Hi, I'd like us to do a 10x50 binocular for birders, hikers and people who watch sport from the back row. They keep telling us that the affordable ones fog up after a wet day and drift out of focus in the bag. We'd sell 50,000 a year at around $250 in the shops, so it has to leave our door for about $80 in parts and labour. We're an ordinary optical instrument firm, with an assembly hall, collimation benches, lathes and mills, and the usual outside suppliers for glass, castings, pressings, plastics, rubber, springs and fasteners.

What people need: at least 5 degrees of field, sharp from 3 m to the horizon in no more than two and a half turns of the focus wheel, and 3 diopters either way for eyes that differ. It should fit pupils 60 to 70 mm apart, and work with or without spectacles, so I'd like 15 mm of eye relief across the whole field. Once it's set to your eyes it must stay set, even when you hold it by one barrel. Opened out for its case it can be 180 mm long, 150 wide and 70 high, and no more than 900 g, because it hangs from a neck all day.

It'll get dropped in streams, so IP67 please, and it lives in sun, sunscreen and anything from -10 to 50 °C. It takes our 10 mm strap webbing, which gets jerked with about 100 N, and a standard 1/4-20 tripod adapter. People will also force things: count on 4 N m on the fold and 0.6 N m on the focus wheel, hard against their ends.

## Design

**What 10x50 fixes before anything else**

The clear opening is 50 mm. Glass needs a rim, so the lenses are 52 mm; the ring that holds them is threaded at 53, the cell round them is 56.2, and rubber brings the barrel to 60.8 mm. That chain decides the width and, as the check shows, the narrowest eye spacing.

Ten power comes from 181 mm of focal length in front and 18 mm in the eyepiece. The field stop is 18.2 mm, and 18.2 / 181 is 0.1 rad, or 5.8 degrees.

**Straight barrels or offset ones**

Porro prisms are cheaper and need no mirror coating. But a pair with a 20 mm aperture shifts the axis by 20 mm in each of two directions. With eyepieces 74 mm apart, the barrels would then span 2 x (37 + 20) + 61 = 175 mm, against 150 allowed. Turned so that the whole 28 mm shift is vertical, the instrument stands about 80 mm high, against 70.

A Schmidt-Pechan roof pair keeps the axis straight and occupies under 24 mm of length. I accept its mirrored and phase-coated faces, and save the money elsewhere.

**Focusing without pumping water**

Moving the eyepieces is the simple way to focus. At 3 m they would have to travel 181² / (3000 - 181) = 11.6 mm, and a 26 mm eyepiece would draw in about 6 cm³ of air, and any water round its seal.

Instead, a weak negative lens slides inside each sealed barrel, pushed by a 3.5 mm rod through an O-ring. The rod displaces 0.08 cm³ over its 8.5 mm stroke. Of that stroke, 7.5 mm serves near objects. At 2.5 m the front group's image moves back 107² / (2500 - 107) = 4.8 mm, which the negative lens enlarges by (181/107)² to 13.7 mm; moving the lens back 7.5 mm takes out about 13.9. The last 1 mm lies past infinity, for short-sighted users.

**One axis for fold, focus and tripod**

Two short bridges leave more room for fingers, but each body would need a second set of knuckles reamed in line. One closed hinge, 40 mm over its knuckles, is cheaper and leaves its axis free for the focus drive behind and the tripod socket in front.

An 8 mm brass axle is pressed and cross-pinned into the left body; the right body turns on it. The wheel's shaft runs on a 6 mm spigot at its rear. A two-start square thread with 4.34 mm of lead moves a flanged ring, and covers the stroke in 8.5 / 4.34 = 1.96 turns. With a single start of the same pitch it would take 3.9.

The flange sits in a groove of each rod. Both rods stand 10.8 mm from the hinge axis, so the right one slides round the flange as the hinge folds, and focus doesn't change.

**Friction that survives cold and wear**

Held by one barrel, the hinge carries half the mass: 0.4 kg x 9.81 x 0.039 m = 0.15 N m. Two disc springs under a nut press the knuckles together with an estimated 530 N. With a friction coefficient of 0.15, two faces of 5.5 mm mean radius give about 0.9 N m. If the springs slip on each other first, at their 8.2 mm bores, 530 x 0.15 x (5.5 + 4.1) still leaves 0.76 N m. The springs are compressed by 0.5 mm, so 0.05 mm of wear costs about a tenth of the force; a solid stack would lose all of it.

Shoulders moulded on the bodies stop the fold: above the axle when open, below it when folded. At 4 N m the lower pair sees about 440 N, under 3 MPa.

**Two eyes that differ**

The left eye is focused with the wheel. On the right, an acetal ring with two helical slots drives two pins in the eyepiece cell, which straight slots in the tube keep from turning. One diopter is 18² / 1000 = 0.32 mm, so 1.4 mm each way gives 4.3 diopters.

For spectacles the eyecups stay down; for bare eyes they twist up by 7 mm, with a click at half height and at each end.

**Bodies: moulded, then cut only where it counts**

Die-cast magnesium is stiffer, but needs the same seats machined, plus trimming and a coating against corrosion. The $80 target decides for injection-moulded polycarbonate. Each shot gives barrel, half bridge and strap lug. Only threads, guide and seal bores, hinge bore, rod bore and the holes for screws and pins are cut afterwards. The bridge is pocketed from above and below, because a solid one would sink; a glued cover closes the upper pockets and seals the barrel.

Lens cells, eyepiece tubes and lens rings are turned from aluminium and anodised black; most carry fine threads or O-ring seats, which must be round. All of them are the same for both eyes. Axle, nut, shaft and rods are turned brass. The slotted acetal parts are moulded with side cores, which spares milling the cams.

Armour, grips and eyecups are compression-moulded chloroprene, for sun, ozone and grease. Washers and links are stamped.

Lenses, prisms, O-rings, springs, screws, dowels and threaded inserts are bought.

**Order of assembly**

Heat-set inserts go into the bodies first. Prisms are glued into their cages and seated, each under three M2 screws. Focus lenses, objectives, eyepieces and eyecups follow, then the links.

The halves are joined over the friction washer, the axle is pressed in and pinned, and the nut sets the friction. Shaft, lead ring and rods enter as one unit; screwing the rods into their links sets infinity. Next the screws shift the prism cages until both beams are parallel, and cement fixes them. Covers are glued on, and the barrels are filled with nitrogen and plugged. Armour, wheel, badges and tripod cap close the job.

**Check against the brief**

The model that follows doesn't yet have the new eyepiece, the tripod stem, the thicker strap bars or the radiused rod necks, and can't be released without them.

*Optics.* Field: met, 5.8 degrees against 5; how far the 20 mm prisms darken its edge is to be tested. Focus: met by calculation, 2.5 m to infinity in 7.5 / 4.34 = 1.73 turns, against 3 m and 2.5 turns. Diopter: met, 4.3 each way against 3. Eye relief: missed. I estimate 17.4 mm at the field's centre but 13.2 at its edge, so some spectacle wearers will lose the rim of the view. The eyepiece must be recomputed for 15 mm at the edge, which may take a larger eye lens and a heavier tube; a 16.5 mm field stop would help, and still gives 16.5 / 181 = 0.091 rad, or 5.2 degrees.

*Eye spacing.* Met: 60 to 74 mm, against 60 to 70; the 5 mm exit pupils forgive a few tenths at the stop. Straight 60.8 mm barrels would touch at 61; this is the price of the roof prisms. So the rubber is flattened to 1.7 mm where the barrels meet, which makes 56.2 + 2 x 1.7 = 59.6 mm, and the lower shoulders stop the fold at 60.

*Size and mass.* Met: 163 x 134.8 x 60.8 mm opened out, and 806 g, against 180 x 150 x 70 mm and 900 g. Folded, it stands 71 mm high, but it goes into its case opened out.

*Holding its setting.* Hinge: met by calculation, at least 0.76 N m against 0.15. Focus wheel and diopter ring are held only by the drag of springs and O-rings: to be tested. The axle's pins bear on polycarbonate at up to 15 MPa under the constant spring load, so creep needs a long test, and thicker pins if they sink.

*IP67, sun and temperature.* To be tested. O-rings are squeezed 12 to 23 %, but screws and covers rely on cement. Fogging inside hangs on the same seals. Sunscreen can crack stressed polycarbonate and ABS, so the bare lugs and tripod cap need a grade proven against it.

*Strap.* Webbing: met, the slot is 10.6 mm long. Jerks: not shown. A steady 100 N puts less than 40 MPa in the bar outside it, against about 60 for polycarbonate, but the peak at the slot's ends and fatigue aren't in that sum. The bar must be thickened and worked out with both.

*Forced stops.* Fold: met by calculation; even if only the ribs behind the lower shoulders, 10 mm in all, bore the 440 N, they would see about 10 MPa against 60; the upper shoulders are taller and see less. Wheel: 0.6 N m puts 56 N on the left rod, which keeps the lead ring from turning. That is about 140 MPa in its 1.6 mm neck, and as much in its 3.5 mm shank at the near-focus stop, where the ring pushes 10.7 mm from the bore. Drawn brass yields at about 300 MPa, but the neck's sharp corners raise its stress: they need a radius, and repeated forcing is to be worked out and tested.

*Tripod.* The 1/4-20 socket is met, with 8 mm of thread. A thick adapter gets between the barrels, though: I estimate that a 12 mm upright stops the fold at 70 mm, so a standard one, screwed straight in, would miss your 60 to 70 mm. A turned aluminium stem, not in the model yet, must therefore come in the box, 60 mm long and as thick as the axle's 12 mm head, with a 7 mm long 1/4-20 stud behind and a 1/4-20 socket in front. It holds the adapter in front of the barrels, which end 163 - 105.5 = 57.5 mm past the axle's head. There the upright hides at most 6 - (30 - 25) = 1 mm of each opening; how steadily it all stands is to be tested.

*Cost.* Not costed: quotes at 50,000 a year and timed assembly must be added up against your $80 before release. Moulded bodies, a single hinge and shared eyepiece and objective parts serve it; the eyecup support, with its several set-ups, works against it.

design.py (build123d, millimetres) builds the pieces and their assembly, and ends with product, the parts list, where each made piece names the folder of its shop programs. Its other words: bodies: what moves as one, the first standing still; joins: how the copies of a body hold; joints: a tree, each at 0 in the pose drawn; holds_by: the pair that keeps a setting, or hand, or load; stops: copies that meet at the end of a range; couples: gears, screws, belts and cables; followers: pushed along until they touch; order: each copy with the way it comes from, and how far; show: about six seconds of the product at work; stands: false if it is held, hung or bolted down; limbs: a latch, tab or flap that bends as part of its piece; yearly: how many are made in a year; spec: the ratings, loads, sizes and flows of such a product; lead: screwed in along its way. Part 1 of 2:

FILE: design.py
"""10x50 roof prism binoculars, hinge open, focused on infinity, eyecups down.

Round pieces stand on the Y axis at their station, measured forward from the eyecup faces; outlines are (diameter, station).
Bodies and armour are drawn about the hinge axis as the right half, and mirrored for the left.
"""
from math import asin, atan, atan2, copysign, cos, degrees, hypot, radians, sin, sqrt, tan

from build123d import *


LENGTH = 163
EYES_OPEN, EYES_FOLDED = 74, 60
BARREL_X, BARREL_Z = EYES_OPEN / 2, -11  # optical axis, from the hinge axis
ARM = hypot(BARREL_X, BARREL_Z)
FOLD = 2 * degrees(asin(EYES_OPEN / 2 / ARM) - asin(EYES_FOLDED / 2 / ARM))
LEFT, RIGHT = -1, 1
PLAY, CLOSE = 0.05, 0.03  # running fits, on the diameter; all of them, with the moving seals, cams and thrust faces, are greased
FINE = 0.75  # pitch of the optical threads
RELIEF = 1.3  # width of thread reliefs, and of grooves for 1 mm cord
LEAD_IN = (0.9, 1.2)  # the 20 degree mouth of a bore that a seal enters: how much wider, how deep
GATE_ROOM, VESTIGE = 3, 0.5  # the rubber is hollowed over the gates of the badges and cam sleeves, to clear their vestiges

# Armour
RING_FRONT = 23
SKIN = [(44.4, RING_FRONT), (50.4, 58), (54.8, 87), (58.8, 117), (60.8, 145), (59.6, LENGTH)]
HINGE_HEIGHT = SKIN[4][0] / 2 - BARREL_Z
MOUTH_D, WHEEL_ROOM, SLIT = 53, 32.8, 1  # the slit, under the wheel, lets the armour pass the bridge
PANEL_SINK, GROOVE_W, GROOVE_DEPTH = 0.3, 0.5, 0.65  # the grain of the sunk panel is etched in the mould
PANEL_EDGE, PANEL_RADII = [(-35, 42.5), (7.5, 42.5), (17.3, 51.5), (20, 74), (14.4, 121), (32.5, 153)], (12, 16, 80, 36)  # (outward, station)
HOOD_REAR, HOOD_FRONT, HOOD_TOP, HOOD_BOTTOM, HOOD_BLEND, SEAM = 53.5, 99.5, 16, -12.5, 3, 0.2
BADGE_Y, BADGE_LEAN, BADGE_T, BADGE_SINK, BADGE_GAP = 73.5, 15, 1, 0.8, 0.3
ROUND_BADGE, OBLONG_BADGE = (11.5, 11.5), (31.5, 8)

# Body
LUG_REAR, LUG_FRONT, LUG_Z, LUG_HEIGHT, LUG_OUT = 32, 37.5, 1.8, 14.5, 26.9
STRAP_SLOT, STRAP_OUT = (10.6, 1.8), 23.7  # for 10 mm webbing
BODY_REAR, BODY_FRONT, BODY_D = 25.5, 128, 56.2
BODY_OUTLINE = [(41.4, BODY_REAR), (53.4, 100), (BODY_D, BODY_FRONT)]
SEAT_Y, SEAT_ROUND, GUIDE_D, GUIDE_REAR, GUIDE_FRONT = 41, 0.6, 45, 73, 104.5
MOULDED_BORE = [(34.8, BODY_REAR), (34.5, 38.5, 0.8), (29, 38.5), (29, SEAT_Y), (35.8, SEAT_Y, SEAT_ROUND), (36, 47), (38.6, 48.3), (39, 54.5),
                (42.4, 57), (44.2, GUIDE_REAR), (44.6, GUIDE_FRONT), (48.6, 108), (49.6, BODY_FRONT)]
BRIDGE_REAR, BRIDGE_FRONT, DECK_Z, DECK_FALL, WALL, DRAFT = 55, 98, 14.4, 3.7, 2, 1
POCKETS = [(57.5, 66.5), (68.5, 76.5), (78.5, 94)]  # the last opens over the link
POCKET_X, SHELF_T, ROD_BOSS = (2.7, 26), 2.4, 6.6
COVER_T, COVER_LAP = 1.2, 1.5  # the cover shuts all three pockets, and makes a box of the bridge
SET_SCREW_D, SET_SCREW_L, SET_SCREW_Y, COLLIMATION, FILL_PORT = 2, 5, 43.5, (90, 210, 330), 270
INSERT_D, INSERT_L, INSERT_TOP = 3, 3, 5.3  # M2 heat-set inserts carry the collimation screws; their tops, from the cage's cone

# Hinge: the axle is pressed and pinned into the left half; the right half turns on it in two bearings, reamed in line
KNUCKLE_D, KNUCKLE_ROOM, WASHER_D, WASHER_T = 14, 14.5, 13.6, 1
KNUCKLES = {LEFT: [(63, 86.5)], RIGHT: [(BRIDGE_REAR, 62.5), (87.5, 95)]}
THRUST_Y = {side: spans[-1][1] for side, spans in KNUCKLES.items()}
AXLE_D, SPIGOT_D, HEAD_D = 8, 6, 12
KNUCKLE_BORE, CORED_BORE = {LEFT: AXLE_D - CLOSE, RIGHT: AXLE_D + CLOSE}, (AXLE_D - 0.3, AXLE_D - 0.8)
AXLE_REAR, SPIGOT_FRONT, HEAD_REAR, AXLE_FRONT = 31.5, 54.5, 98, 105.5
DOWEL_D, DOWEL_Y = 3, (69, 80.5)
DOWEL_ROOM = (15.6, 4, -3.7)  # grooves in the right half, for pins that stand proud: diameter, width, the height at which they end
SPRING_D, SPRING_BORE, SPRING_T, SPRING_FREE, SPRING_SET = 15, 8.2, 0.7, 1.1, 0.85  # 530 N as set gives 0.9 N m of friction
NUT_REAR, NUT_FRONT, NUT_ROOM = THRUST_Y[RIGHT] + WASHER_T + 2 * SPRING_SET, 104.5, SPRING_D + 0.5
NUT_ROOM_Y = THRUST_Y[RIGHT] - 0.5  # the left half stands back, so that the spring seat bears on the right knuckle alone
WHEEL_SCREW_D, WHEEL_TAP, WHEEL_DRILL = 3, 6.5, 9
TRIPOD_D, TRIPOD_PITCH, TRIPOD_CORE, TRIPOD_TAP, TRIPOD_DRILL = 6.35, 1.27, 5.1, 8, 10  # 1/4-20 UNC tripod socket, in the axle's head
CAP_D, CAP_FRONT, CAP_STUD_Y, CAP_NECK, CAP_FLUTES = 16, 110.5, 99.5, (4.6, 2), 12

# Focus wheel and drive
WHEEL_D, WHEEL_REAR, WHEEL_FRONT, WHEEL_FLUTES = 31.6, 27, 52.9, 12
TRIM_REAR, TRIM_FRONT, TRIM_D, DISC_D, DISC_T = 48.4, 50, 32, 24.5, 0.8
CORE_REAR, CORE_D, TRIM_BORE = 28, 28.4, 28.55
SHAFT_D, SHAFT_REAR, HUB_FRONT, TAIL_D, TAIL_FLATS = 12, 33, 39.5, 10, 8
SHAFT_PITCH, STARTS, SHAFT_GROOVE, SHAFT_ROOT, SHAFT_CHAMFER = 2.17, 2, 1.1, 10.45, 1  # square thread
LEAD = SHAFT_PITCH * STARTS
WHEEL_WAVE, WAVE_SET = (6.2, 7.8, 0.3, 3.1, 2.5, 6), 2.5  # bore, outside, thickness, free height, waves, turns; its 15 N take up the wheel's end float
WAVE_POCKET, WAVE_SEAT = (8.2, 2), SPIGOT_FRONT - WAVE_SET  # the spring lies in the shaft's nose: diameter and depth
LEAD_REAR, LEAD_FRONT, LEAD_D, FLANGE_D = 47, 54, 16, 24.6
ROD_X, ROD_D, ROD_NECK, ROD_GROOVE, ROD_REAR, ROD_SEAL_D, ROD_SEAL_Y = 10.8, 3.5, 1.6, 2, 50, 1.8, 74.5
ROD_SHOULDER, ROD_RELIEF, ROD_TIP_D, ROD_FRONT = 85.5, (1.5, 1.1), 2, 92.5  # the tip's thread sets infinity, 1 mm each way
ROD_POINT = (0.6, 1)  # finds the link's hole: diameter at the tip, length
FLANGE_T, ROD_BORE = ROD_GROOVE - PLAY, ROD_D + CLOSE
ROD_GROOVE_Y = LEAD_FRONT - (ROD_GROOVE + FLANGE_T) / 2
RACE_R, RACE_W, RACE_ANGLE = 9.8, 4, 52  # the part of the flange that the right rod rides as the hinge folds
LINK_Y, LINK_T, LINK_HEEL, LINK_REACH, LINK_Z = 88, 2, 9, 18.9, (-2.5, 2.5)
LINK_GAP, LINK_SLOT_END = 0.2, 22  # the body's slot and the carrier's pocket cradle the link until the rod lifts it clear
LINK_ANGLE = degrees(atan2(-BARREL_Z, BARREL_X - ROD_X))
CARRIER_REAR, CARRIER_FRONT, CARRIER_D, CARRIER_WALL = 83, 106, 43.6, 1.6
LINK_POCKET, POCKET_FLOOR = (LINK_T + 0.1, 18), LINK_REACH - 0.1
RUNNER_D, RUNNER_FRONT = GUIDE_D - PLAY, 100  # turned true, so that the lens stays centred
FOCUS_LENS_D, FOCUS_LENS_Y = 30, 94
STROKE = (HUB_FRONT - LEAD_REAR, BRIDGE_REAR - LEAD_FRONT)  # from 2.5 m to nearly 6 diopters past infinity

# Prisms: a Schmidt-Pechan pair, measured from where the axis meets their gap
PRISM_W, PRISM_Y, PRISM_ROOM, AIR_GAP = 20, 46, 37, 0.3
TO_EXIT, TO_ENTRY, TO_MIRROR, TO_TOP = 13, 10.2, 14.3, 15.5
GAP_Y, GAP_SHIFT, MIRROR_ANGLE = PRISM_Y + TO_EXIT, AIR_GAP * sqrt(2), 22.5
TO_RIDGE = 2 * TO_EXIT - TO_MIRROR + GAP_SHIFT  # the beam leaves in line with its way in
CAGE_CONE, CONE_Y, CAGE_HOLE, CHEEK, VENT = (34.4, 31), SEAT_Y + 0.9, 18.4, (2.2, 18, 21), (8.2, 10, 1.6)  # the screws shift it 0.7 each way
CAGE_RIM = SEAT_Y + SEAT_ROUND  # behind it the cage is chamfered, to clear the round corner of its seat
ROLL_NOTCH = (1.6, 0.8)  # width and depth; through the fill port, a blade turns the cage until the image stands upright
CAGE_SLOPE = degrees(atan((CAGE_CONE[0] - CAGE_CONE[1]) / 2 / (PRISM_Y - CONE_Y)))
MASK, MASK_WINDOW, MASK_DROP = (30, 19.8), (28, 17.4), 3.3

# Objective: f 107, and 181 with the focus lens; the image falls on the field stop
OBJECTIVE_D, APERTURE, LENS_PLAY, LENS_BEVEL = 52, 50, 0.1, 0.25
LENS_GLAND, LENS_SEAL_Y = 0.8, 143  # a 1 mm cord round the rim of each outer lens, squeezed 20 %
CELL_REAR, CELL_FRONT, CELL_THREAD, CELL_THROAT = 116, 161.5, 51, 45
CELL_GROOVE, CELL_GROOVE_W, SEAL_BORE, SEAL_Y = 49.2, 2, 51.5, 122
OBJECTIVE_SEAT, OBJECTIVE_SPACER, OBJECTIVE_FACE = 132.5, (135.5, 139.5), 147.5
RETAINER_THREAD, RETAINER_THREAD_Y, RETAINER_FRONT = 53, 150, 155
TOOL_SLOT, DRIVER_SLOT = (1.5, 1), (1, 0.8)  # width and depth

# Eyepiece: f 18, which gives 10x and a field of 5.8 degrees; eye relief is 17.4 mm at its centre and 13.2 at its edge
EYE_CELL_D, EYE_CELL_REAR, EYE_CELL_FRONT, EYE_CLEAR = 26, 1.5, 31, 20.6
EYE_LENS_D, EYE_RING_BORE, EYE_SEAT, EYE_SPACER, FIELD_FACE = 22.5, 21, 3, (5, 9.5), 20
FIELD_STOP, FIELD_STOP_Y = 18.2, 29.5
STOP_THREAD, STOP_PITCH, STOP_THREAD_Y = 23.5, 0.5, 27.5
COLLAR_BORE, COLLAR_Y, TUBE_STEP = 29.5, 17, 15  # the cell's thick collar takes the diopter pins and the seal
EYE_GROOVE, EYE_GROOVE_Y = COLLAR_BORE - 1.75, 26.5  # squeezes the cord 12 %
TUBE_REAR, TUBE_FRONT, TUBE_NOSE, TUBE_THREAD, TUBE_FLANGE, FLANGE_Y = 2.5, 33, 28.6, 36, 39.5, 24.5
SUPPORT_REAR, SUPPORT_D, SUPPORT_THREAD, SUPPORT_THREAD_Y, SUPPORT_STEP, PILOT_Y = 2, 35, 30, 7, 13, 13.3
RING_REAR, RING_D, NAME_CHAMFER, DIOPTER_FLUTES = 16, 42.8, 0.9, 20
RING_BORE, DIOPTER_D = 32, 38
PIN_D, PIN_Y, PIN_L, PIN_SINK = 3, 20, 3.6, 0.1
PIN_THREAD, PIN_PITCH, PIN_STUD, PIN_RELIEF, PIN_TAP, PIN_DRILL = 2, 0.25, 2.1, (1.65, 0.9), 2.6, 3  # its holes are blind
CAM_D, CAM_PLAY, CAM_RELIEF = 34.4, 0.1, 0.4  # the slots bear on the pins inside this diameter, and are wider beyond it
RING_WAVE, WAVE_RECESS = (32.4, 36, 0.3, 0.9, 4), (36.4, 0.5)  # its 10 N give the ring drag and keep it on the support
GRIP_KEY, GRIP_KEY_Y, GRIP_STRETCH = (5, 3, 0.7), 21, 0.6  # two lugs that hold the rubber
DIOPTER_STROKE, DIOPTER_TURN, DIOPTER_SET = 1.4, 40, 30
DIOPTER_RATE = DIOPTER_STROKE / DIOPTER_TURN
CUP_D, CUP_OPENING, CUP_LIP = (41.2, 42), 26.8, 1.5
SLEEVE_D, SLEEVE_FRONT, GUIDE_SCREW_D, GUIDE_Y = 38.4, 15.8, 1.6, 5
CUP_KEY, CUP_BEAD = 2, (0.5, 3.5)  # ribs that key the rubber; depth and width of the bead that hooks it on
GUIDES = 4
CUP_RISE, CUP_TURN, TRACK_W, CUP_STRETCH = 7, 60, 3.4, 0.8
TONGUE_TIP, TONGUE_ROOT, TONGUE_SLIT = 2, 12, 1  # two tongues in the sleeve's rim, measured across it
CLICK_D, CLICK_DEPTH, CLICK_PRELOAD, CLICK_ANGLE = 4, 0.4, 0.05, 12  # a rib on each drops into flutes of the support
CLICK_R = (SUPPORT_D + CLICK_D) / 2 - CLICK_DEPTH
CLICKS = [CLICK_ANGLE + k * CUP_TURN / 2 for k in (-1, 0, 1)]  # down, half way and up


def revolved(*outline):
    """The solid that an outline of (diameter, station) sweeps about Y; a third number rounds that corner."""
    with BuildPart() as solid:
        with BuildSketch() as section:
            Polygon(*[(d / 2, y) for d, y, *_ in outline], align=None)
            for d, y, radius in [corner for corner in outline if len(corner) == 3]:
                fillet(section.vertices().sort_by_distance((d / 2, y, 0))[0], radius)
        revolve(axis=Axis.Y)
    return solid.part


def filled(*outline):
    """The same, filled to the axis."""
    return revolved((0, outline[0][1]), *outline, (0, outline[-1][1]))


def straight(d, rear, front):
    """A cylindrical stretch of an outline."""
    return (d, rear), (d, front)


def mouth(d, y):
    """The lead-in of a bore that opens forward at station y."""
    return (d, y - LEAD_IN[1]), (d + LEAD_IN[0], y)


def ring(d, bore, rear, front):
    return revolved(*straight(d, rear, front), *straight(bore, front, rear))


def tool_slot(y, width, depth):
    """A slot along X across the end face at y, for a key or driver."""
    with BuildPart() as slot:
        with Locations((0, y, 0)):
            Box(BODY_D + 2, 2 * depth, width)
    return slot.part


def across(y):
    """The plane across the axis at station y; its own x and y are X and Z, and it looks toward the eye."""
    return Plane.XZ.offset(-y)


def radial(angle, r, y):
    """A place at radius r whose z points outward, at an angle from +X toward +Z."""
    return Rot(0, -angle, 0) * Pos(r, y, 0) * Rot(0, 90, 0)


def around(count, start=0):
    return [start + k * 360 / count for k in range(count)]


def handed(half, side):
    return half if side == RIGHT else half.mirror(Plane.YZ)


def body_radius(y):
    (rear_d, rear), (front_d, front) = BODY_OUTLINE[:2]
    return (rear_d + (front_d - rear_d) * (y - rear) / (front - rear)) / 2


def skin_radius(y):
    return skin_line(0).intersect(Axis((0, y, 0), (1, 0, 0))).vertex().X


def skin_line(sink):
    return Edge.make_spline([Vector(d / 2 - sink, y) for d, y in SKIN])


ON_BARREL = Pos(BARREL_X, 0, BARREL_Z)
BASE, HANGING = (Align.CENTER, Align.CENTER, Align.MIN), (Align.CENTER, Align.CENTER, Align.MAX)
DECK = Pos(0, 0, DECK_Z) * Rot(0, DECK_FALL, 0)
COVER_Y = (POCKETS[0][0] + POCKETS[2][1]) / 2
COVER_SIZE = (POCKET_X[1] - POCKET_X[0] + 2 * COVER_LAP, POCKETS[2][1] - POCKETS[0][0] + 2 * COVER_LAP)
COVER_SEAT = DECK * Pos(sum(POCKET_X) / 2, COVER_Y, -COVER_T)
BADGE_R = skin_radius(BADGE_Y)
BADGE_TILT = degrees(atan((skin_radius(BADGE_Y + 10) - skin_radius(BADGE_Y - 10)) / 20))


# ---------------------------------------------------------------- bodies and armour

def barrel_form():
    """The outside of the barrel, hollowed beside the focus wheel."""
    with BuildPart() as barrel:
        add(ON_BARREL * filled(*BODY_OUTLINE))
        add(filled((WHEEL_ROOM + 2.4, BODY_REAR), (WHEEL_ROOM + 1.8, BRIDGE_REAR)), mode=Mode.SUBTRACT)
    return barrel.part


def bridge_form():
    """Half the bridge. Its hinge side is two shoulders: the upper meets the other half when open, the lower when folded."""
    reach = BARREL_X - 4
    with BuildPart() as bridge:
        with BuildSketch(across(BRIDGE_FRONT)):
            Polygon((0, 0), (-BARREL_Z * tan(radians(FOLD / 2)), BARREL_Z), (reach, BARREL_Z),
                    (reach, DECK_Z - reach * tan(radians(DECK_FALL))), (0, DECK_Z), align=None)
        extrude(amount=BRIDGE_FRONT - BRIDGE_REAR, dir=(0, -1, 0))
    return bridge.part


def lug_form(grow=0.0):
    half = LUG_HEIGHT / 2 + grow
    with BuildPart() as lug:
        with BuildSketch(across(LUG_FRONT + grow).shift_origin((BARREL_X, LUG_FRONT + grow, BARREL_Z + LUG_Z))) as outline:
            with BuildLine():
                Polyline((LUG_OUT - 1.4, -half + 0.4), (18.5, -half), (18.5, half), (LUG_OUT - 1.4, half - 0.4))
                ThreePointArc((LUG_OUT - 1.4, half - 0.4), (LUG_OUT, 0), (LUG_OUT - 1.4, -half + 0.4))
            make_face()
            fillet(outline.vertices().group_by(Axis.X)[-1], 0.8)
        extrude(amount=LUG_FRONT - LUG_REAR + 2 * grow)
    return lug.part


def bridge_coring():
    """Pockets from above and below that leave ribs, a thin shelf, and walls round the rod and the knuckles."""
    with BuildPart() as coring:
        for rear, front in POCKETS:
            with BuildSketch(Plane.XY.offset(SHELF_T / 2)):
                with Locations((POCKET_X[0], rear)):
                    Rectangle(POCKET_X[1] - POCKET_X[0], front - rear, align=Align.MIN)
            extrude(amount=DECK_Z, taper=-DRAFT)
            with BuildSketch(Plane.XY.offset(LINK_Z[0] - WALL)):
                Polygon((7, rear), (BARREL_X - body_radius(rear) - 0.2, rear), (BARREL_X - body_radius(front) - 0.2, front), (7, front), align=None)
            extrude(amount=BARREL_Z, taper=-DRAFT)
        add(ON_BARREL * filled(*BODY_OUTLINE), mode=Mode.SUBTRACT)
        add(filled(*straight(KNUCKLE_D + 3.6, BRIDGE_REAR, BRIDGE_FRONT)), mode=Mode.SUBTRACT)
        add(Pos(ROD_X, 0, 0) * filled(*straight(ROD_BOSS, BRIDGE_REAR, POCKETS[2][0] - 1)), mode=Mode.SUBTRACT)
    return coring.part


def dowel_grooves():
    """In the lower shoulder, where it sweeps past the ends of the axle's pins."""
    d, width, top = DOWEL_ROOM
    with BuildPart() as grooves:
        add([filled(*straight(d, y - width / 2, y + width / 2)) for y in DOWEL_Y])
        split(bisect_by=Plane.XY.offset(top), keep=Keep.BOTTOM)
    return grooves.part


def body_moulding(side):
    """A body as it leaves the mould, with its lug, drawn right-handed."""
    with BuildPart() as bridge:
        add(bridge_form())
        split(bisect_by=Plane((0, BRIDGE_FRONT, BARREL_Z), z_dir=(0, -1, -tan(radians(DRAFT)))))
        add(bridge_coring(), mode=Mode.SUBTRACT)
        add(filled(*straight(KNUCKLE_ROOM, BRIDGE_REAR, NUT_ROOM_Y), *straight(NUT_ROOM, NUT_ROOM_Y, BRIDGE_FRONT))
            - [filled(*straight(2 * KNUCKLE_D, *span)) for span in KNUCKLES[side]], mode=Mode.SUBTRACT)
        if side == RIGHT:
            add(dowel_grooves(), mode=Mode.SUBTRACT)
        for span, ends in zip(KNUCKLES[side], (CORED_BORE, CORED_BORE[::-1])):
            add(filled(*straight(KNUCKLE_D, *span)))
            add(filled(*zip(ends, span)), mode=Mode.SUBTRACT)
    with BuildPart() as body:
        add(barrel_form())
        add(bridge.part)
        add(lug_form())
        with BuildSketch(across(LUG_FRONT)):
            with Locations((BARREL_X + STRAP_OUT, BARREL_Z + LUG_Z)):
                SlotOverall(*STRAP_SLOT, rotation=90)
        extrude(amount=LUG_FRONT - LUG_REAR, taper=-DRAFT, mode=Mode.SUBTRACT)
        add(ON_BARREL * filled(*MOULDED_BORE), mode=Mode.SUBTRACT)
        add(Pos(ROD_X, 0, 0) * filled((ROD_BORE + LEAD_IN[0], BRIDGE_REAR), (ROD_D - 0.2, BRIDGE_REAR + 1.5), (ROD_D - 0.7, POCKETS[2][0] + 1)), mode=Mode.SUBTRACT)
        with BuildSketch(Plane.XY.offset(LINK_Z[0] - LINK_GAP)):  # the link's way into the barrel
            with Locations((LINK_HEEL - LINK_GAP, POCKETS[2][0])):
                Rectangle(LINK_SLOT_END - LINK_HEEL + LINK_GAP, POCKETS[2][1] - POCKETS[2][0], align=Align.MIN)
        extrude(amount=DECK_Z, taper=-DRAFT, mode=Mode.SUBTRACT)
        with Locations(COVER_SEAT):
            Box(*COVER_SIZE, 2 * COVER_T, align=BASE, mode=Mode.SUBTRACT)
    return body.part


def dowel_holes():
    """Drilled from below, through the gap between the lower shoulders."""
    with BuildPart() as holes:
        with Locations(*[(0, y, 0) for y in DOWEL_Y]):
            Cylinder(DOWEL_D / 2, KNUCKLE_D)
            with Locations((0, 0, KNUCKLE_D / 2)):
                Cone(DOWEL_D / 2, 0.2, 0.8, align=BASE)  # the drill's point
    return holes.part


def cone_place(angle):
    """A place on the prism cage's cone, with z square to it: the axis of a collimation screw."""
    return radial(angle, CAGE_CONE[0] / 2 - (SET_SCREW_Y - CONE_Y) * tan(radians(CAGE_SLOPE)), SET_SCREW_Y) * Rot(-CAGE_SLOPE, 0, 0)

def make_body(side):
    with BuildPart() as body:
        add(body_moulding(side))
        add(ON_BARREL * filled(*straight(TUBE_THREAD, BODY_REAR, TUBE_FRONT + 0.5), *straight(TUBE_THREAD - 0.8, TUBE_FRONT + 0.5, TUBE_FRONT + 2.5)), mode=Mode.SUBTRACT)
        add(ON_BARREL * filled(*straight(GUIDE_D, GUIDE_REAR, GUIDE_FRONT + 1)), mode=Mode.SUBTRACT)
        add(ON_BARREL * filled(*straight(CELL_THREAD - 0.8, CELL_REAR - 2.5, CELL_REAR - 0.5), *straight(CELL_THREAD, CELL_REAR - 0.5, SEAL_Y),
                               (SEAL_BORE, SEAL_Y), *mouth(SEAL_BORE, BODY_FRONT)), mode=Mode.SUBTRACT)
        add(filled(*straight(KNUCKLE_BORE[side], BRIDGE_REAR, BRIDGE_FRONT)), mode=Mode.SUBTRACT)
        if side == LEFT:
            add(dowel_holes(), mode=Mode.SUBTRACT)
        add(Pos(ROD_X, 0, 0) * filled(*straight(ROD_BORE, BRIDGE_REAR, POCKETS[2][0] + 1)), mode=Mode.SUBTRACT)
        with Locations(*[ON_BARREL * cone_place(angle) for angle in COLLIMATION]):
            Cylinder(INSERT_D / 2, 8, align=BASE, mode=Mode.SUBTRACT)
        with Locations(ON_BARREL * radial(FILL_PORT, 17, SET_SCREW_Y)):
            Cylinder(SET_SCREW_D / 2, 8, align=BASE, mode=Mode.SUBTRACT)
    return handed(body.part, side)


def make_left_body():
    return make_body(LEFT)


def make_right_body():
    return make_body(RIGHT)


def skin_form(sink):
    with BuildPart() as skin:
        with BuildSketch():
            with BuildLine():
                line = skin_line(sink)
                add(line)
                Polyline(line @ 1, (0, LENGTH), (0, RING_FRONT), line @ 0)
            make_face()
        revolve(axis=Axis.Y)
    return skin.part


def hood_form():
    """The armour over the bridge: its top runs from the seam into the crown of the barrel."""
    with BuildPart() as hood:
        for y, short in ((HOOD_REAR, 0), (HOOD_FRONT, 9)):  # degrees short of the crown
            lean, r = radians(short), skin_radius(y) - 0.1
            crown = (BARREL_X - r * sin(lean), BARREL_Z + r * cos(lean))
            with BuildSketch(across(y)):
                with BuildLine():
                    Spline((SEAM, HOOD_TOP), crown, tangents=((1, 0), (cos(lean), sin(lean))))
                    Polyline(crown, (crown[0], HOOD_BOTTOM), (SEAM, HOOD_BOTTOM), (SEAM, HOOD_TOP))
                make_face()
        loft()
        ends = hood.faces().sort_by(Axis.Y)
        fillet([end.edges().sort_by(Axis.Z)[-1] for end in (ends[0], ends[-1])], 1.8)
    return hood.part


def badge_form(size, inner, outer):
    """A round-ended patch, curved like the barrel, between two heights over the armour's face."""
    with BuildPart() as patch:
        with BuildSketch(Plane.XY.offset(-4)):
            if size[0] == size[1]:
                Circle(size[0] / 2)
            else:
                SlotOverall(*size, rotation=90)
        extrude(amount=8)
        add(Pos(0, 0, -BADGE_R) * revolved(*straight(2 * (BADGE_R + outer), -20, 20), *straight(2 * (BADGE_R + inner), 20, -20)), mode=Mode.INTERSECT)
    return patch.part


def badge_place(side):
    return Pos(side * BARREL_X, BADGE_Y, BARREL_Z) * Rot(0, side * BADGE_LEAN, 0) * Pos(0, 0, BADGE_R) * Rot(BADGE_TILT, 0, 0)


def panel_form(inset):
    """What lies over the grip panel, which runs along the outer side and round the rear of the barrel."""
    corners = [(x + inset, y - inset) for x, y in PANEL_EDGE]
    with BuildPart() as panel:
        with BuildSketch(Plane.XY.offset(-35 - inset)):
            with BuildLine():
                FilletPolyline(corners, radius=PANEL_RADII)
                Polyline(corners[-1], (corners[-1][0], -inset), (corners[0][0], -inset), corners[0])
            make_face()
        extrude(amount=2 * (35 + inset))
    return panel.part


def make_armour(side):
    with BuildPart() as barrel:
        add(skin_form(0))
        fillet(barrel.edges().sort_by(Axis.Y)[-1], 1.5)
        add(ON_BARREL.inverse() * hood_form())
        fillet(barrel.edges(Select.NEW), HOOD_BLEND)
        add(panel_form(0) - panel_form(GROOVE_W) - skin_form(GROOVE_DEPTH), mode=Mode.SUBTRACT)
        add(panel_form(GROOVE_W / 2) - skin_form(PANEL_SINK), mode=Mode.SUBTRACT)
    with BuildPart() as armour:
        add(ON_BARREL * barrel.part)
        split(bisect_by=Plane((SEAM, 0, 0), z_dir=(1, 0, tan(radians(FOLD / 2)))))  # hood and barrel end just short of the other half when folded
        add(filled(*straight(WHEEL_ROOM, RING_FRONT, HOOD_REAR - 0.1)), mode=Mode.SUBTRACT)
        with Locations((0, RING_FRONT, BARREL_Z)):
            Box(BARREL_X, BRIDGE_REAR - RING_FRONT, SLIT, align=Align.MIN, mode=Mode.SUBTRACT)
        add(badge_place(RIGHT) * badge_form([v + 2 * BADGE_GAP for v in (ROUND_BADGE if side == LEFT else OBLONG_BADGE)], -BADGE_SINK, 1), mode=Mode.SUBTRACT)
        with Locations(badge_place(RIGHT)):  # room for the badge's gate
            Cylinder(GATE_ROOM / 2, 6, mode=Mode.SUBTRACT)
        add(barrel_form() + bridge_form() + lug_form(0.1), mode=Mode.SUBTRACT)
        add(ON_BARREL * filled(*straight(BODY_OUTLINE[0][0], RING_FRONT, BODY_REAR)), mode=Mode.SUBTRACT)
        add(ON_BARREL * filled(*straight(BODY_D, BODY_FRONT, CELL_FRONT), *straight(MOUTH_D, CELL_FRONT, LENGTH)), mode=Mode.SUBTRACT)
        add(filled(*straight(FLANGE_D + 2, HOOD_REAR - 0.2, BRIDGE_REAR)), mode=Mode.SUBTRACT)  # room for the focus drive
        add(filled(*straight(SPRING_D + 1, BRIDGE_FRONT, HOOD_FRONT + 1)), mode=Mode.SUBTRACT)  # room for the hinge nut
    return handed(armour.part, side)


def make_left_armour():
    return make_armour(LEFT)


def make_right_armour():
    return make_armour(RIGHT)


def make_round_badge():
    return badge_form(ROUND_BADGE, -BADGE_SINK, BADGE_T - BADGE_SINK)


def make_oblong_badge():
    return badge_form(OBLONG_BADGE, -BADGE_SINK, BADGE_T - BADGE_SINK)


def make_access_cover():
    with BuildPart() as cover:
        Box(COVER_SIZE[0] - 0.2, COVER_SIZE[1] - 0.2, COVER_T, align=BASE)
        fillet(cover.edges().filter_by(Axis.Z), 0.5)
    return cover.part


# ---------------------------------------------------------------- hinge

AXLE_OUTLINE = [*straight(SPIGOT_D - CLOSE, AXLE_REAR, SPIGOT_FRONT), *straight(AXLE_D, SPIGOT_FRONT, HEAD_REAR),
                *straight(HEAD_D, HEAD_REAR, AXLE_FRONT - 0.4), (HEAD_D - 0.8, AXLE_FRONT)]


def tapped_hole(d, core, y, tap, drill):
    """A blind hole from the face at y, with the drill's point; negative depths run toward the eye."""
    return revolved((0, y), *straight(d, y, y + tap), *straight(core, y + tap, y + drill), (0, y + drill + copysign(0.3 * core, drill)))


def make_hinge_axle():
    with BuildPart() as axle:
        add(filled(*AXLE_OUTLINE))
        add(tapped_hole(WHEEL_SCREW_D, 2.5, AXLE_REAR, WHEEL_TAP, WHEEL_DRILL), mode=Mode.SUBTRACT)
        add(tapped_hole(TRIPOD_D, TRIPOD_CORE, AXLE_FRONT, -TRIPOD_TAP, -TRIPOD_DRILL), mode=Mode.SUBTRACT)
        add(dowel_holes(), mode=Mode.SUBTRACT)
    return axle.part


def washer(d, bore, t):
    with BuildPart() as part:
        Cylinder(d / 2, t, align=BASE)
        Hole(bore / 2)
    return part.part


def make_friction_washer():
    return washer(WASHER_D, SPRING_BORE, WASHER_T)


def make_spring_seat():
    return washer(SPRING_D, SPRING_BORE, WASHER_T)


def make_hinge_nut():
    """Runs on the axle's head and sets the friction; a key reaches it once the cap is off."""
    with BuildPart() as nut:
        add(ring(SPRING_D, HEAD_D, NUT_REAR, NUT_FRONT))
        add(tool_slot(NUT_FRONT, *TOOL_SLOT), mode=Mode.SUBTRACT)
    return nut.part


def make_tripod_cap():
    neck_d, neck = CAP_NECK
    with BuildPart() as cap:
        add(filled((CAP_D, AXLE_FRONT), (CAP_D - 0.3, CAP_FRONT)))
        fillet(cap.edges().sort_by(Axis.Y)[-1], 0.8)
        for angle in around(CAP_FLUTES, 15):
            add(Rot(0, angle, 0) * Pos(CAP_D / 2 + 0.2, 0, 0) * filled((1.4, AXLE_FRONT), (1.7, CAP_FRONT)), mode=Mode.SUBTRACT)
        add(revolved((10.4, AXLE_FRONT), (10.2, CAP_FRONT - WALL, 0.5), (7.2, CAP_FRONT - WALL, 0.5), (7, AXLE_FRONT)), mode=Mode.SUBTRACT)  # coring
        add(filled((TRIPOD_D - 1.4, CAP_STUD_Y), *straight(TRIPOD_D, CAP_STUD_Y + 0.7, AXLE_FRONT - neck), *straight(neck_d, AXLE_FRONT - neck, AXLE_FRONT)))
        add(filled((2.2, CAP_STUD_Y), (2, CAP_FRONT - WALL)), mode=Mode.SUBTRACT)
    return cap.part


# ---------------------------------------------------------------- focus drive

SHAFT_FRONT, THREAD_START = WAVE_SEAT + WAVE_POCKET[1], HUB_FRONT - LEAD
NUT_BORE, NUT_ROOT, NUT_MOUTH = SHAFT_ROOT + PLAY, SHAFT_D + PLAY, SHAFT_D + 0.4


def square_thread(inner, outer, first, count):
    """Turns of a right-hand groove between two diameters, a pitch apart; the first starts on +X at that station."""
    r = (inner + outer) / 4
    with BuildPart() as turn:
        with BuildLine():
            Helix(LEAD, LEAD, r)
        with BuildSketch(Plane.XZ):
            with Locations((r, 0)):
                Rectangle((outer - inner) / 2, SHAFT_GROOVE)
        sweep(is_frenet=True)
    return [Pos(0, first + k * SHAFT_PITCH, 0) * Rot(-90, 0, 0) * turn.part for k in range(count)]


def flats(width, rear, front):
    """What two flats take off, on either side of the axis along X."""
    with BuildPart() as waste:
        with Locations(*[(side * (width / 2 + 2), (rear + front) / 2, 0) for side in (LEFT, RIGHT)]):
            Box(4, front - rear, 20)
    return waste.part


def make_focus_shaft():
    with BuildPart() as shaft:
        add(revolved(*straight(TAIL_D - PLAY, SHAFT_REAR, HUB_FRONT), *straight(SHAFT_D, HUB_FRONT, SHAFT_FRONT - SHAFT_CHAMFER),
                     (SHAFT_D - 2 * SHAFT_CHAMFER, SHAFT_FRONT), *straight(WAVE_POCKET[0], SHAFT_FRONT, WAVE_SEAT), *straight(SPIGOT_D, WAVE_SEAT, SHAFT_REAR)))
        for turn in square_thread(SHAFT_ROOT, SHAFT_D + 1, THREAD_START, 10):
            add(turn, mode=Mode.SUBTRACT)
        add(flats(TAIL_FLATS - PLAY, SHAFT_REAR, HUB_FRONT), mode=Mode.SUBTRACT)
    return shaft.part


def make_lead_ring():
    sink = (NUT_MOUTH - NUT_BORE) / 2
    with BuildPart() as lead:
        add(revolved(*straight(LEAD_D, LEAD_REAR, LEAD_FRONT - FLANGE_T), *straight(FLANGE_D, LEAD_FRONT - FLANGE_T, LEAD_FRONT),
                     (NUT_MOUTH, LEAD_FRONT), *straight(NUT_BORE, LEAD_FRONT - sink, LEAD_REAR + sink), (NUT_MOUTH, LEAD_REAR)))
        for turn in square_thread(NUT_BORE - 1, NUT_ROOT, THREAD_START + 3.5 * SHAFT_PITCH, 6):
            add(turn, mode=Mode.SUBTRACT)
        with BuildSketch(across(LEAD_FRONT)):
            SlotArc(Edge.make_circle(RACE_R + RACE_W / 2, start_angle=-RACE_ANGLE, end_angle=RACE_ANGLE), RACE_W)
            SlotCenterPoint((-FLANGE_D / 2, 0), (-RACE_R - ROD_NECK / 2 - PLAY, 0), ROD_NECK + 2 * PLAY)  # straddles the left rod
        extrude(amount=LEAD_FRONT - LEAD_REAR, mode=Mode.SUBTRACT)
    return lead.part


def make_focus_rod():
    with BuildPart() as rod:
        add(filled(*straight(ROD_D, ROD_REAR, ROD_GROOVE_Y), *straight(ROD_NECK, ROD_GROOVE_Y, ROD_GROOVE_Y + ROD_GROOVE),
                   *straight(ROD_D, ROD_GROOVE_Y + ROD_GROOVE, ROD_SEAL_Y), *straight(ROD_SEAL_D, ROD_SEAL_Y, ROD_SEAL_Y + RELIEF),
                   *straight(ROD_D, ROD_SEAL_Y + RELIEF, ROD_SHOULDER), *straight(ROD_RELIEF[0], ROD_SHOULDER, ROD_SHOULDER + ROD_RELIEF[1]),
                   *straight(ROD_TIP_D, ROD_SHOULDER + ROD_RELIEF[1], ROD_FRONT - ROD_POINT[1]), (ROD_POINT[0], ROD_FRONT)))
        add(tool_slot(ROD_REAR, *DRIVER_SLOT), mode=Mode.SUBTRACT)
    return rod.part


def link_outline():
    """From the rod's axis to a tip that lies square to the floor of the carrier's pocket."""
    a = radians(LINK_ANGLE)
    tips = [(BARREL_X - (LINK_REACH - (z - BARREL_Z) * sin(a)) / cos(a) - ROD_X, z) for z in LINK_Z]
    return [(LINK_HEEL - ROD_X, LINK_Z[0]), *tips, (LINK_HEEL - ROD_X, LINK_Z[1])]


def make_focus_link():
    with BuildPart() as link:
        with BuildSketch() as blank:
            Polygon(*link_outline(), align=None)
            fillet(blank.vertices(), 1)
            Circle(ROD_TIP_D / 2, mode=Mode.SUBTRACT)
        extrude(amount=LINK_T)
    return link.part


def carrier_moulding():
    web, seat, rim = FOCUS_LENS_Y - CARRIER_WALL, FOCUS_LENS_Y, FOCUS_LENS_Y + 4
    with BuildPart() as carrier:
        add(revolved((CARRIER_D, CARRIER_REAR), (CARRIER_D - 0.45, CARRIER_FRONT), (CARRIER_D - 3.2, CARRIER_FRONT), (CARRIER_D - 3.5, seat, 0.5),
                     (FOCUS_LENS_D + 3, seat, 0.5), (FOCUS_LENS_D + 2.8, rim), (FOCUS_LENS_D + 0.3, rim), (FOCUS_LENS_D + 0.15, seat),
                     *straight(FOCUS_LENS_D - 2, seat, web), (CARRIER_D - 3.5, web, 0.5), (CARRIER_D - 3.2, CARRIER_REAR)))
        for angle in around(6, 30):  # runners; gas passes between them
            add(Rot(0, angle, 0) * Pos(CARRIER_D / 2 - 0.1, 0, 0) * filled((2.4, CARRIER_REAR), (2, RUNNER_FRONT)))
        with BuildSketch(across(web)):  # boss behind the link's pocket
            Circle((CARRIER_D - CARRIER_WALL) / 2)
            split(bisect_by=Plane.YZ.offset(POCKET_FLOOR - CARRIER_WALL))
        extrude(amount=web - LINK_Y + CARRIER_WALL, dir=(0, -1, 0), taper=0.6)
        with Locations((POCKET_FLOOR, LINK_Y + LINK_T / 2, 0)):
            Box(10, *LINK_POCKET, align=(Align.MIN, Align.CENTER, Align.CENTER), mode=Mode.SUBTRACT)
    return carrier.part


def make_lens_carrier():
    return carrier_moulding() & filled(*straight(RUNNER_D, CARRIER_REAR, CARRIER_FRONT))


def make_wheel_core():
    floor = CORE_REAR + 1.5
    with BuildPart() as core:
        add(revolved((CORE_D - 1.6, CORE_REAR), (CORE_D - 0.4, CORE_REAR + 0.6), (CORE_D, TRIM_FRONT), (WHEEL_D - 0.1, TRIM_FRONT), (WHEEL_D, WHEEL_FRONT),
                     (26.2, WHEEL_FRONT), (25.7, floor, 0.5), (14, floor, 0.5), (13.7, HUB_FRONT), (SPIGOT_D + 0.3, HUB_FRONT),
                     (SPIGOT_D + 0.3, AXLE_REAR), (10.4, AXLE_REAR, 0.5), (10.6, CORE_REAR)))  # inside
        with BuildSketch(across(SHAFT_REAR)):  # socket for the shaft's flats
            Circle(TAIL_D / 2 + PLAY)
            Rectangle(TAIL_FLATS + 2 * PLAY, TAIL_D + 1, mode=Mode.INTERSECT)
        extrude(amount=SHAFT_REAR - HUB_FRONT, taper=-0.6, mode=Mode.SUBTRACT)
    return core.part


def make_wheel_grip():
    band = TRIM_REAR - 3
    with BuildPart() as grip:
        add(filled((WHEEL_D - 1.2, WHEEL_REAR), (WHEEL_D - 0.4, band), (WHEEL_D, band + 0.3), (WHEEL_D, TRIM_REAR)))
        fillet(grip.edges().sort_by(Axis.Y)[0], 2)
        for angle in around(WHEEL_FLUTES):
            add(Rot(0, angle, 0) * Pos(WHEEL_D / 2 + 4.2, 0, 0) * filled((10, WHEEL_REAR), (10.1, band - 1.4), (8.6, band - 0.4)), mode=Mode.SUBTRACT)
        add(filled(*straight(DISC_D + 0.4, WHEEL_REAR, CORE_REAR), (CORE_D - 1.6, CORE_REAR), (CORE_D - 0.4, CORE_REAR + 0.6), (CORE_D, TRIM_REAR)), mode=Mode.SUBTRACT)
    return grip.part


def make_trim_ring():
    return ring(TRIM_D, TRIM_BORE, TRIM_REAR, TRIM_FRONT)


def make_end_disc():
    with BuildPart() as disc:
        Cylinder(DISC_D / 2, DISC_T, align=BASE)
    return disc.part


# ---------------------------------------------------------------- prisms and objective

def make_prism_cage():
    big, small = CAGE_CONE
    with BuildPart() as cage:
        add(revolved((big - 2 * SEAT_ROUND, SEAT_Y), *straight(big, CAGE_RIM, CONE_Y), (small, PRISM_Y), *straight(CAGE_HOLE, PRISM_Y, PRISM_Y - WALL),
                     (small - 2.8, PRISM_Y - WALL, 0.8), (big - 4.2, SEAT_Y)))
        with Locations(cone_place(FILL_PORT) * Pos(0, 3, 0)):  # the notch ends short of the rim
            Box(ROLL_NOTCH[0], 9, 2 * ROLL_NOTCH[1], mode=Mode.SUBTRACT)
        with BuildSketch(across(PRISM_Y)):  # cheeks that the prisms are glued between
            with GridLocations(PRISM_W + 0.3 + CHEEK[0], 1, 2, 1):
                Rectangle(*CHEEK[:2])
        extrude(amount=-CHEEK[2], taper=0.6)
        add(Pos(VENT[0], 0, VENT[1]) * filled(*straight(VENT[2], SEAT_Y, PRISM_Y)), mode=Mode.SUBTRACT)  # lets the nitrogen through to the eyepiece
    return cage.part


def make_gap_mask():
    with BuildPart() as mask:
        with BuildSketch():
            RectangleRounded(*MASK, 1)
            SlotOverall(*MASK_WINDOW, mode=Mode.SUBTRACT)
        extrude(amount=AIR_GAP)
    return mask.part


def lens_gland(d, y):
    """The groove round a lens of diameter d, from station y forward."""
    return filled(*straight(d + 2 * LENS_GLAND, y, y + RELIEF))

def make_objective_cell():
    pilot = SEAL_Y + CELL_GROOVE_W
    with BuildPart() as cell:
        add(filled((CELL_THREAD - 1, CELL_REAR), *straight(CELL_THREAD, CELL_REAR + 0.5, SEAL_Y), *straight(CELL_GROOVE, SEAL_Y, pilot),
                   *straight(SEAL_BORE - PLAY, pilot, BODY_FRONT), *straight(BODY_D, BODY_FRONT, CELL_FRONT)))
        add(filled((CELL_THROAT, CELL_REAR), (CELL_THROAT + 1, BODY_FRONT), (APERTURE, OBJECTIVE_SEAT), *straight(OBJECTIVE_D + LENS_PLAY, OBJECTIVE_SEAT, RETAINER_THREAD_Y - 0.5),
                   *straight(RETAINER_THREAD, RETAINER_THREAD_Y - 0.5, CELL_FRONT)), mode=Mode.SUBTRACT)
        add([lens_gland(OBJECTIVE_D, LENS_SEAL_Y), tool_slot(CELL_FRONT, *TOOL_SLOT)], mode=Mode.SUBTRACT)
    return cell.part


def make_objective_spacer():
    return ring(OBJECTIVE_D, APERTURE, *OBJECTIVE_SPACER)


def make_objective_ring():
    with BuildPart() as retainer:
        add(revolved(*straight(OBJECTIVE_D - 0.1, OBJECTIVE_FACE, RETAINER_THREAD_Y), *straight(RETAINER_THREAD, RETAINER_THREAD_Y, RETAINER_FRONT), *straight(APERTURE, RETAINER_FRONT, OBJECTIVE_FACE)))
        add(tool_slot(RETAINER_FRONT, *TOOL_SLOT), mode=Mode.SUBTRACT)
    return retainer.part


# ---------------------------------------------------------------- eyepiece

TUBE_BORE = [*straight(EYE_CELL_D + PLAY, TUBE_REAR, TUBE_STEP), (COLLAR_BORE, TUBE_STEP), *mouth(COLLAR_BORE, TUBE_FRONT)]
COLLAR_D = COLLAR_BORE - PLAY
PIN_R, PIN_SLOT = COLLAR_D / 2 - PIN_SINK, (PIN_D + 2 * DIOPTER_STROKE + PLAY, PIN_D + PLAY)


def make_eyepiece_tube():
    with BuildPart() as tube:
        add(revolved(*straight(TUBE_NOSE, TUBE_REAR, SUPPORT_THREAD_Y), *straight(SUPPORT_THREAD, SUPPORT_THREAD_Y + 0.7, PILOT_Y - RELIEF),
                     *straight(SUPPORT_THREAD - 1.1, PILOT_Y - RELIEF, PILOT_Y), *straight(RING_BORE - PLAY, PILOT_Y, FLANGE_Y),
                     *straight(TUBE_FLANGE, FLANGE_Y, BODY_REAR), *straight(TUBE_THREAD - 1.1, BODY_REAR, BODY_REAR + RELIEF),
                     *straight(TUBE_THREAD, BODY_REAR + RELIEF, TUBE_FRONT - 0.5), (TUBE_THREAD - 1, TUBE_FRONT), *TUBE_BORE[::-1]))
        with BuildSketch(Plane.YZ):
            with Locations((PIN_Y, 0)):
                SlotOverall(*PIN_SLOT)
        extrude(amount=RING_BORE, both=True, mode=Mode.SUBTRACT)
        add(tool_slot(TUBE_REAR, *TOOL_SLOT), mode=Mode.SUBTRACT)
    return tube.part


EYE_CELL_BORE = [(EYE_CLEAR + 2, EYE_CELL_REAR), *straight(EYE_CLEAR, EYE_CELL_REAR + 0.8, EYE_SEAT), *straight(EYE_LENS_D + LENS_PLAY, EYE_SEAT, STOP_THREAD_Y - 2),
                 *straight(STOP_THREAD - STOP_PITCH, STOP_THREAD_Y - 2, STOP_THREAD_Y - 0.5), *straight(STOP_THREAD, STOP_THREAD_Y - 0.5, EYE_CELL_FRONT)]


def pin_place(angle):
    """On the spot face of the cell's collar, with y pointing outward."""
    return radial(angle, PIN_R, PIN_Y) * Rot(90, 0, 0)


def make_eyepiece_cell():
    tap, drill = PIN_SINK - PIN_TAP, PIN_SINK - PIN_DRILL
    pin_hole = filled(*straight(PIN_THREAD - PIN_PITCH, drill, tap), *straight(PIN_THREAD, tap, 0), *straight(PIN_D, 0, 1))
    with BuildPart() as cell:
        add(filled((EYE_CELL_D - 1, EYE_CELL_REAR), *straight(EYE_CELL_D, EYE_CELL_REAR + 0.5, COLLAR_Y), *straight(COLLAR_D, COLLAR_Y, EYE_GROOVE_Y),
                   *straight(EYE_GROOVE, EYE_GROOVE_Y, EYE_GROOVE_Y + RELIEF), *straight(COLLAR_D, EYE_GROOVE_Y + RELIEF, EYE_CELL_FRONT)))
        add([filled(*EYE_CELL_BORE), lens_gland(EYE_LENS_D, EYE_SEAT), *[pin_place(angle) * pin_hole for angle in around(2)]], mode=Mode.SUBTRACT)
    return cell.part


def make_diopter_pin():
    neck_d, neck = PIN_RELIEF
    with BuildPart() as follower:
        add(filled(*straight(PIN_THREAD, -PIN_STUD, -neck), *straight(neck_d, -neck, 0), *straight(PIN_D, 0, PIN_L)))
        add(tool_slot(PIN_L, *DRIVER_SLOT), mode=Mode.SUBTRACT)
    return follower.part


def make_eyepiece_spacer():
    return ring(EYE_LENS_D, EYE_RING_BORE, *EYE_SPACER)


def make_field_stop_ring():
    with BuildPart() as stop:
        add(revolved(*straight(EYE_LENS_D - 0.1, FIELD_FACE, STOP_THREAD_Y), *straight(STOP_THREAD, STOP_THREAD_Y, EYE_CELL_FRONT),
                     *straight(EYE_RING_BORE, EYE_CELL_FRONT, FIELD_STOP_Y), (FIELD_STOP, FIELD_STOP_Y), (EYE_RING_BORE, FIELD_FACE)))
        add(tool_slot(EYE_CELL_FRONT, *TOOL_SLOT), mode=Mode.SUBTRACT)
    return stop.part


NAME_OUTLINE = [(RING_D - 2 * NAME_CHAMFER, RING_REAR), *straight(RING_D, RING_REAR + NAME_CHAMFER, RING_FRONT - 0.1), *straight(TUBE_FLANGE, RING_FRONT - 0.1, FLANGE_Y)]


def make_name_ring():
    return revolved(*NAME_OUTLINE, *straight(RING_BORE, FLANGE_Y, RING_REAR))


DIOPTER_FRONT = FLANGE_Y - PLAY  # the support is screwed up until this float is left, and locked
RECESS_Y = DIOPTER_FRONT - WAVE_RECESS[1]
DIOPTER_BORE = [(RING_BORE + 0.2, RING_REAR), (RING_BORE + 0.35, RECESS_Y), *straight(WAVE_RECESS[0], RECESS_Y, DIOPTER_FRONT)]


def diopter_slot(angle):
    """The pin's helix, seen along the slide that moulds it."""
    r, end = (DIOPTER_BORE[0][0] + CAM_D) / 4, DIOPTER_TURN + 3
    helix = [Vector(r * sin(radians(end * k / 3)), DIOPTER_RATE * end * k / 3) for k in range(-3, 4)]
    cuts = []
    for play in (CAM_PLAY, CAM_RELIEF):
        rise = Vector(0, (PIN_D + play) / 2)
        with BuildPart() as slot:
            with BuildSketch(Plane(radial(angle, 8, PIN_Y))):
                with BuildLine():
                    for side in (LEFT, RIGHT):
                        flank = Spline([(point + rise) * side for point in helix])
                        SagittaArc(flank @ 1, (helix[-1] - rise) * side, rise.Y)
                make_face()
            extrude(amount=DIOPTER_D)
        cuts.append(slot.part)
    return cuts[0] + (cuts[1] - filled(*straight(CAM_D, RING_REAR, FLANGE_Y)))


def diopter_form(d):
    """The ring's outside, with a lug between the slots on each side."""
    with BuildPart() as form:
        add(filled((d - 0.1, RING_REAR), (d, GRIP_KEY_Y), (d - 0.1, DIOPTER_FRONT)))
        with Locations(*[radial(angle, d / 2, GRIP_KEY_Y) for angle in around(2, 90)]):
            Box(*GRIP_KEY[:2], 2 * GRIP_KEY[2], align=(Align.CENTER, Align.MAX, Align.CENTER))
    return form.part


def make_diopter_ring():
    with BuildPart() as cam:
        add(diopter_form(DIOPTER_D))
        add([filled(*DIOPTER_BORE), *map(diopter_slot, around(2))], mode=Mode.SUBTRACT)
    return cam.part


def make_diopter_grip():
    rear, front = RING_REAR + 0.2, RING_FRONT - 0.35
    with BuildPart() as grip:
        add(filled((RING_D - 0.3, rear), (RING_D + 0.2, front)))
        for angle in around(DIOPTER_FLUTES, 3):
            add(Rot(0, angle, 0) * Pos(RING_D / 2 + 1.2, 0, 0) * filled((3.5, rear), (4, front - 1.1), (2, front - 0.3)), mode=Mode.SUBTRACT)
        add(diopter_form(DIOPTER_D - GRIP_STRETCH), mode=Mode.SUBTRACT)
    return grip.part


def make_eyecup_support():
    with BuildPart() as support:
        add(revolved(*straight(SUPPORT_D, SUPPORT_REAR, RING_REAR), *straight(RING_BORE, RING_REAR, SUPPORT_STEP),
                     *straight(SUPPORT_THREAD, SUPPORT_STEP, SUPPORT_THREAD_Y), *straight(SUPPORT_THREAD + 0.2, SUPPORT_THREAD_Y, SUPPORT_REAR)))
        with Locations(*[radial(angle, 14, GUIDE_Y) for angle in around(GUIDES)]):
            Cylinder(GUIDE_SCREW_D / 2, 4, align=BASE, mode=Mode.SUBTRACT)
        for angle in [angle for click in CLICKS for angle in around(2, click)]:
            add(Rot(0, -angle, 0) * Pos(CLICK_R, 0, 0) * filled(*straight(CLICK_D, SUPPORT_REAR, RING_REAR)), mode=Mode.SUBTRACT)
    return support.part


SLEEVE_BORE = [(SUPPORT_D + 0.5, CUP_LIP), (SUPPORT_D + 0.2, SLEEVE_FRONT)]
BEAD_Y = SLEEVE_FRONT - CUP_BEAD[1]


def cup_track(angle):
    swing = (SUPPORT_D + SLEEVE_D) / 4 * sin(radians(CUP_TURN / 2))
    with BuildPart() as track:
        with BuildSketch(Plane(radial(angle, 10, GUIDE_Y + CUP_RISE / 2))):
            SlotCenterToCenter(2 * hypot(swing, CUP_RISE / 2) - 0.1, TRACK_W, rotation=degrees(atan(CUP_RISE / 2 / swing)))
            with Locations((swing - 0.3, CUP_RISE / 2 - 0.6)):  # a notch that takes the push of the face at full height
                Circle(TRACK_W / 2 - 0.1)
        extrude(amount=1.5 * SLEEVE_D)
    return track.part


def tongue_slit(angle):
    """The L-shaped slit that frees a tongue, over the low end of a track."""
    tip, back = -TONGUE_TIP, TONGUE_SLIT - TONGUE_TIP
    with BuildPart() as slit:
        with BuildSketch(Plane(radial(angle, 10, BEAD_Y))) as outline:
            Polygon((back, -TONGUE_SLIT), (back, CUP_BEAD[1]), (tip, CUP_BEAD[1]), (tip, 0), (-TONGUE_ROOT, 0), (-TONGUE_ROOT, -TONGUE_SLIT), align=None)
            fillet([corner for corner in outline.vertices() if corner.Y < 1], 0.4)
        extrude(amount=1.5 * SLEEVE_D)
    return slit.part


def sleeve_form(d):
    """The sleeve's outside, with a rib between each two tracks and a step for the rubber's bead."""
    step = d + 0.4 - 2 * CUP_BEAD[0]
    with BuildPart() as form:
        add(filled((d, CUP_LIP), (d + 0.4, BEAD_Y), (step, BEAD_Y), (step - 0.08, SLEEVE_FRONT)))
        for angle in around(GUIDES, 180 / GUIDES):
            add(Rot(0, angle, 0) * Pos(d / 2 - 0.4, 0, 0) * filled((CUP_KEY, CUP_LIP), (CUP_KEY + 0.4, BEAD_Y)))
    return form.part


def sleeve_bore():
    """With the rib of each tongue standing into it."""
    rib = Pos(CLICK_R - CLICK_PRELOAD, 0, 0) * filled((CLICK_D - 0.08, BEAD_Y), (CLICK_D, SLEEVE_FRONT))
    return Rot(0, 180 / GUIDES, 0) * filled(*SLEEVE_BORE) - [Rot(0, -angle, 0) * rib for angle in around(2, CLICK_ANGLE)]
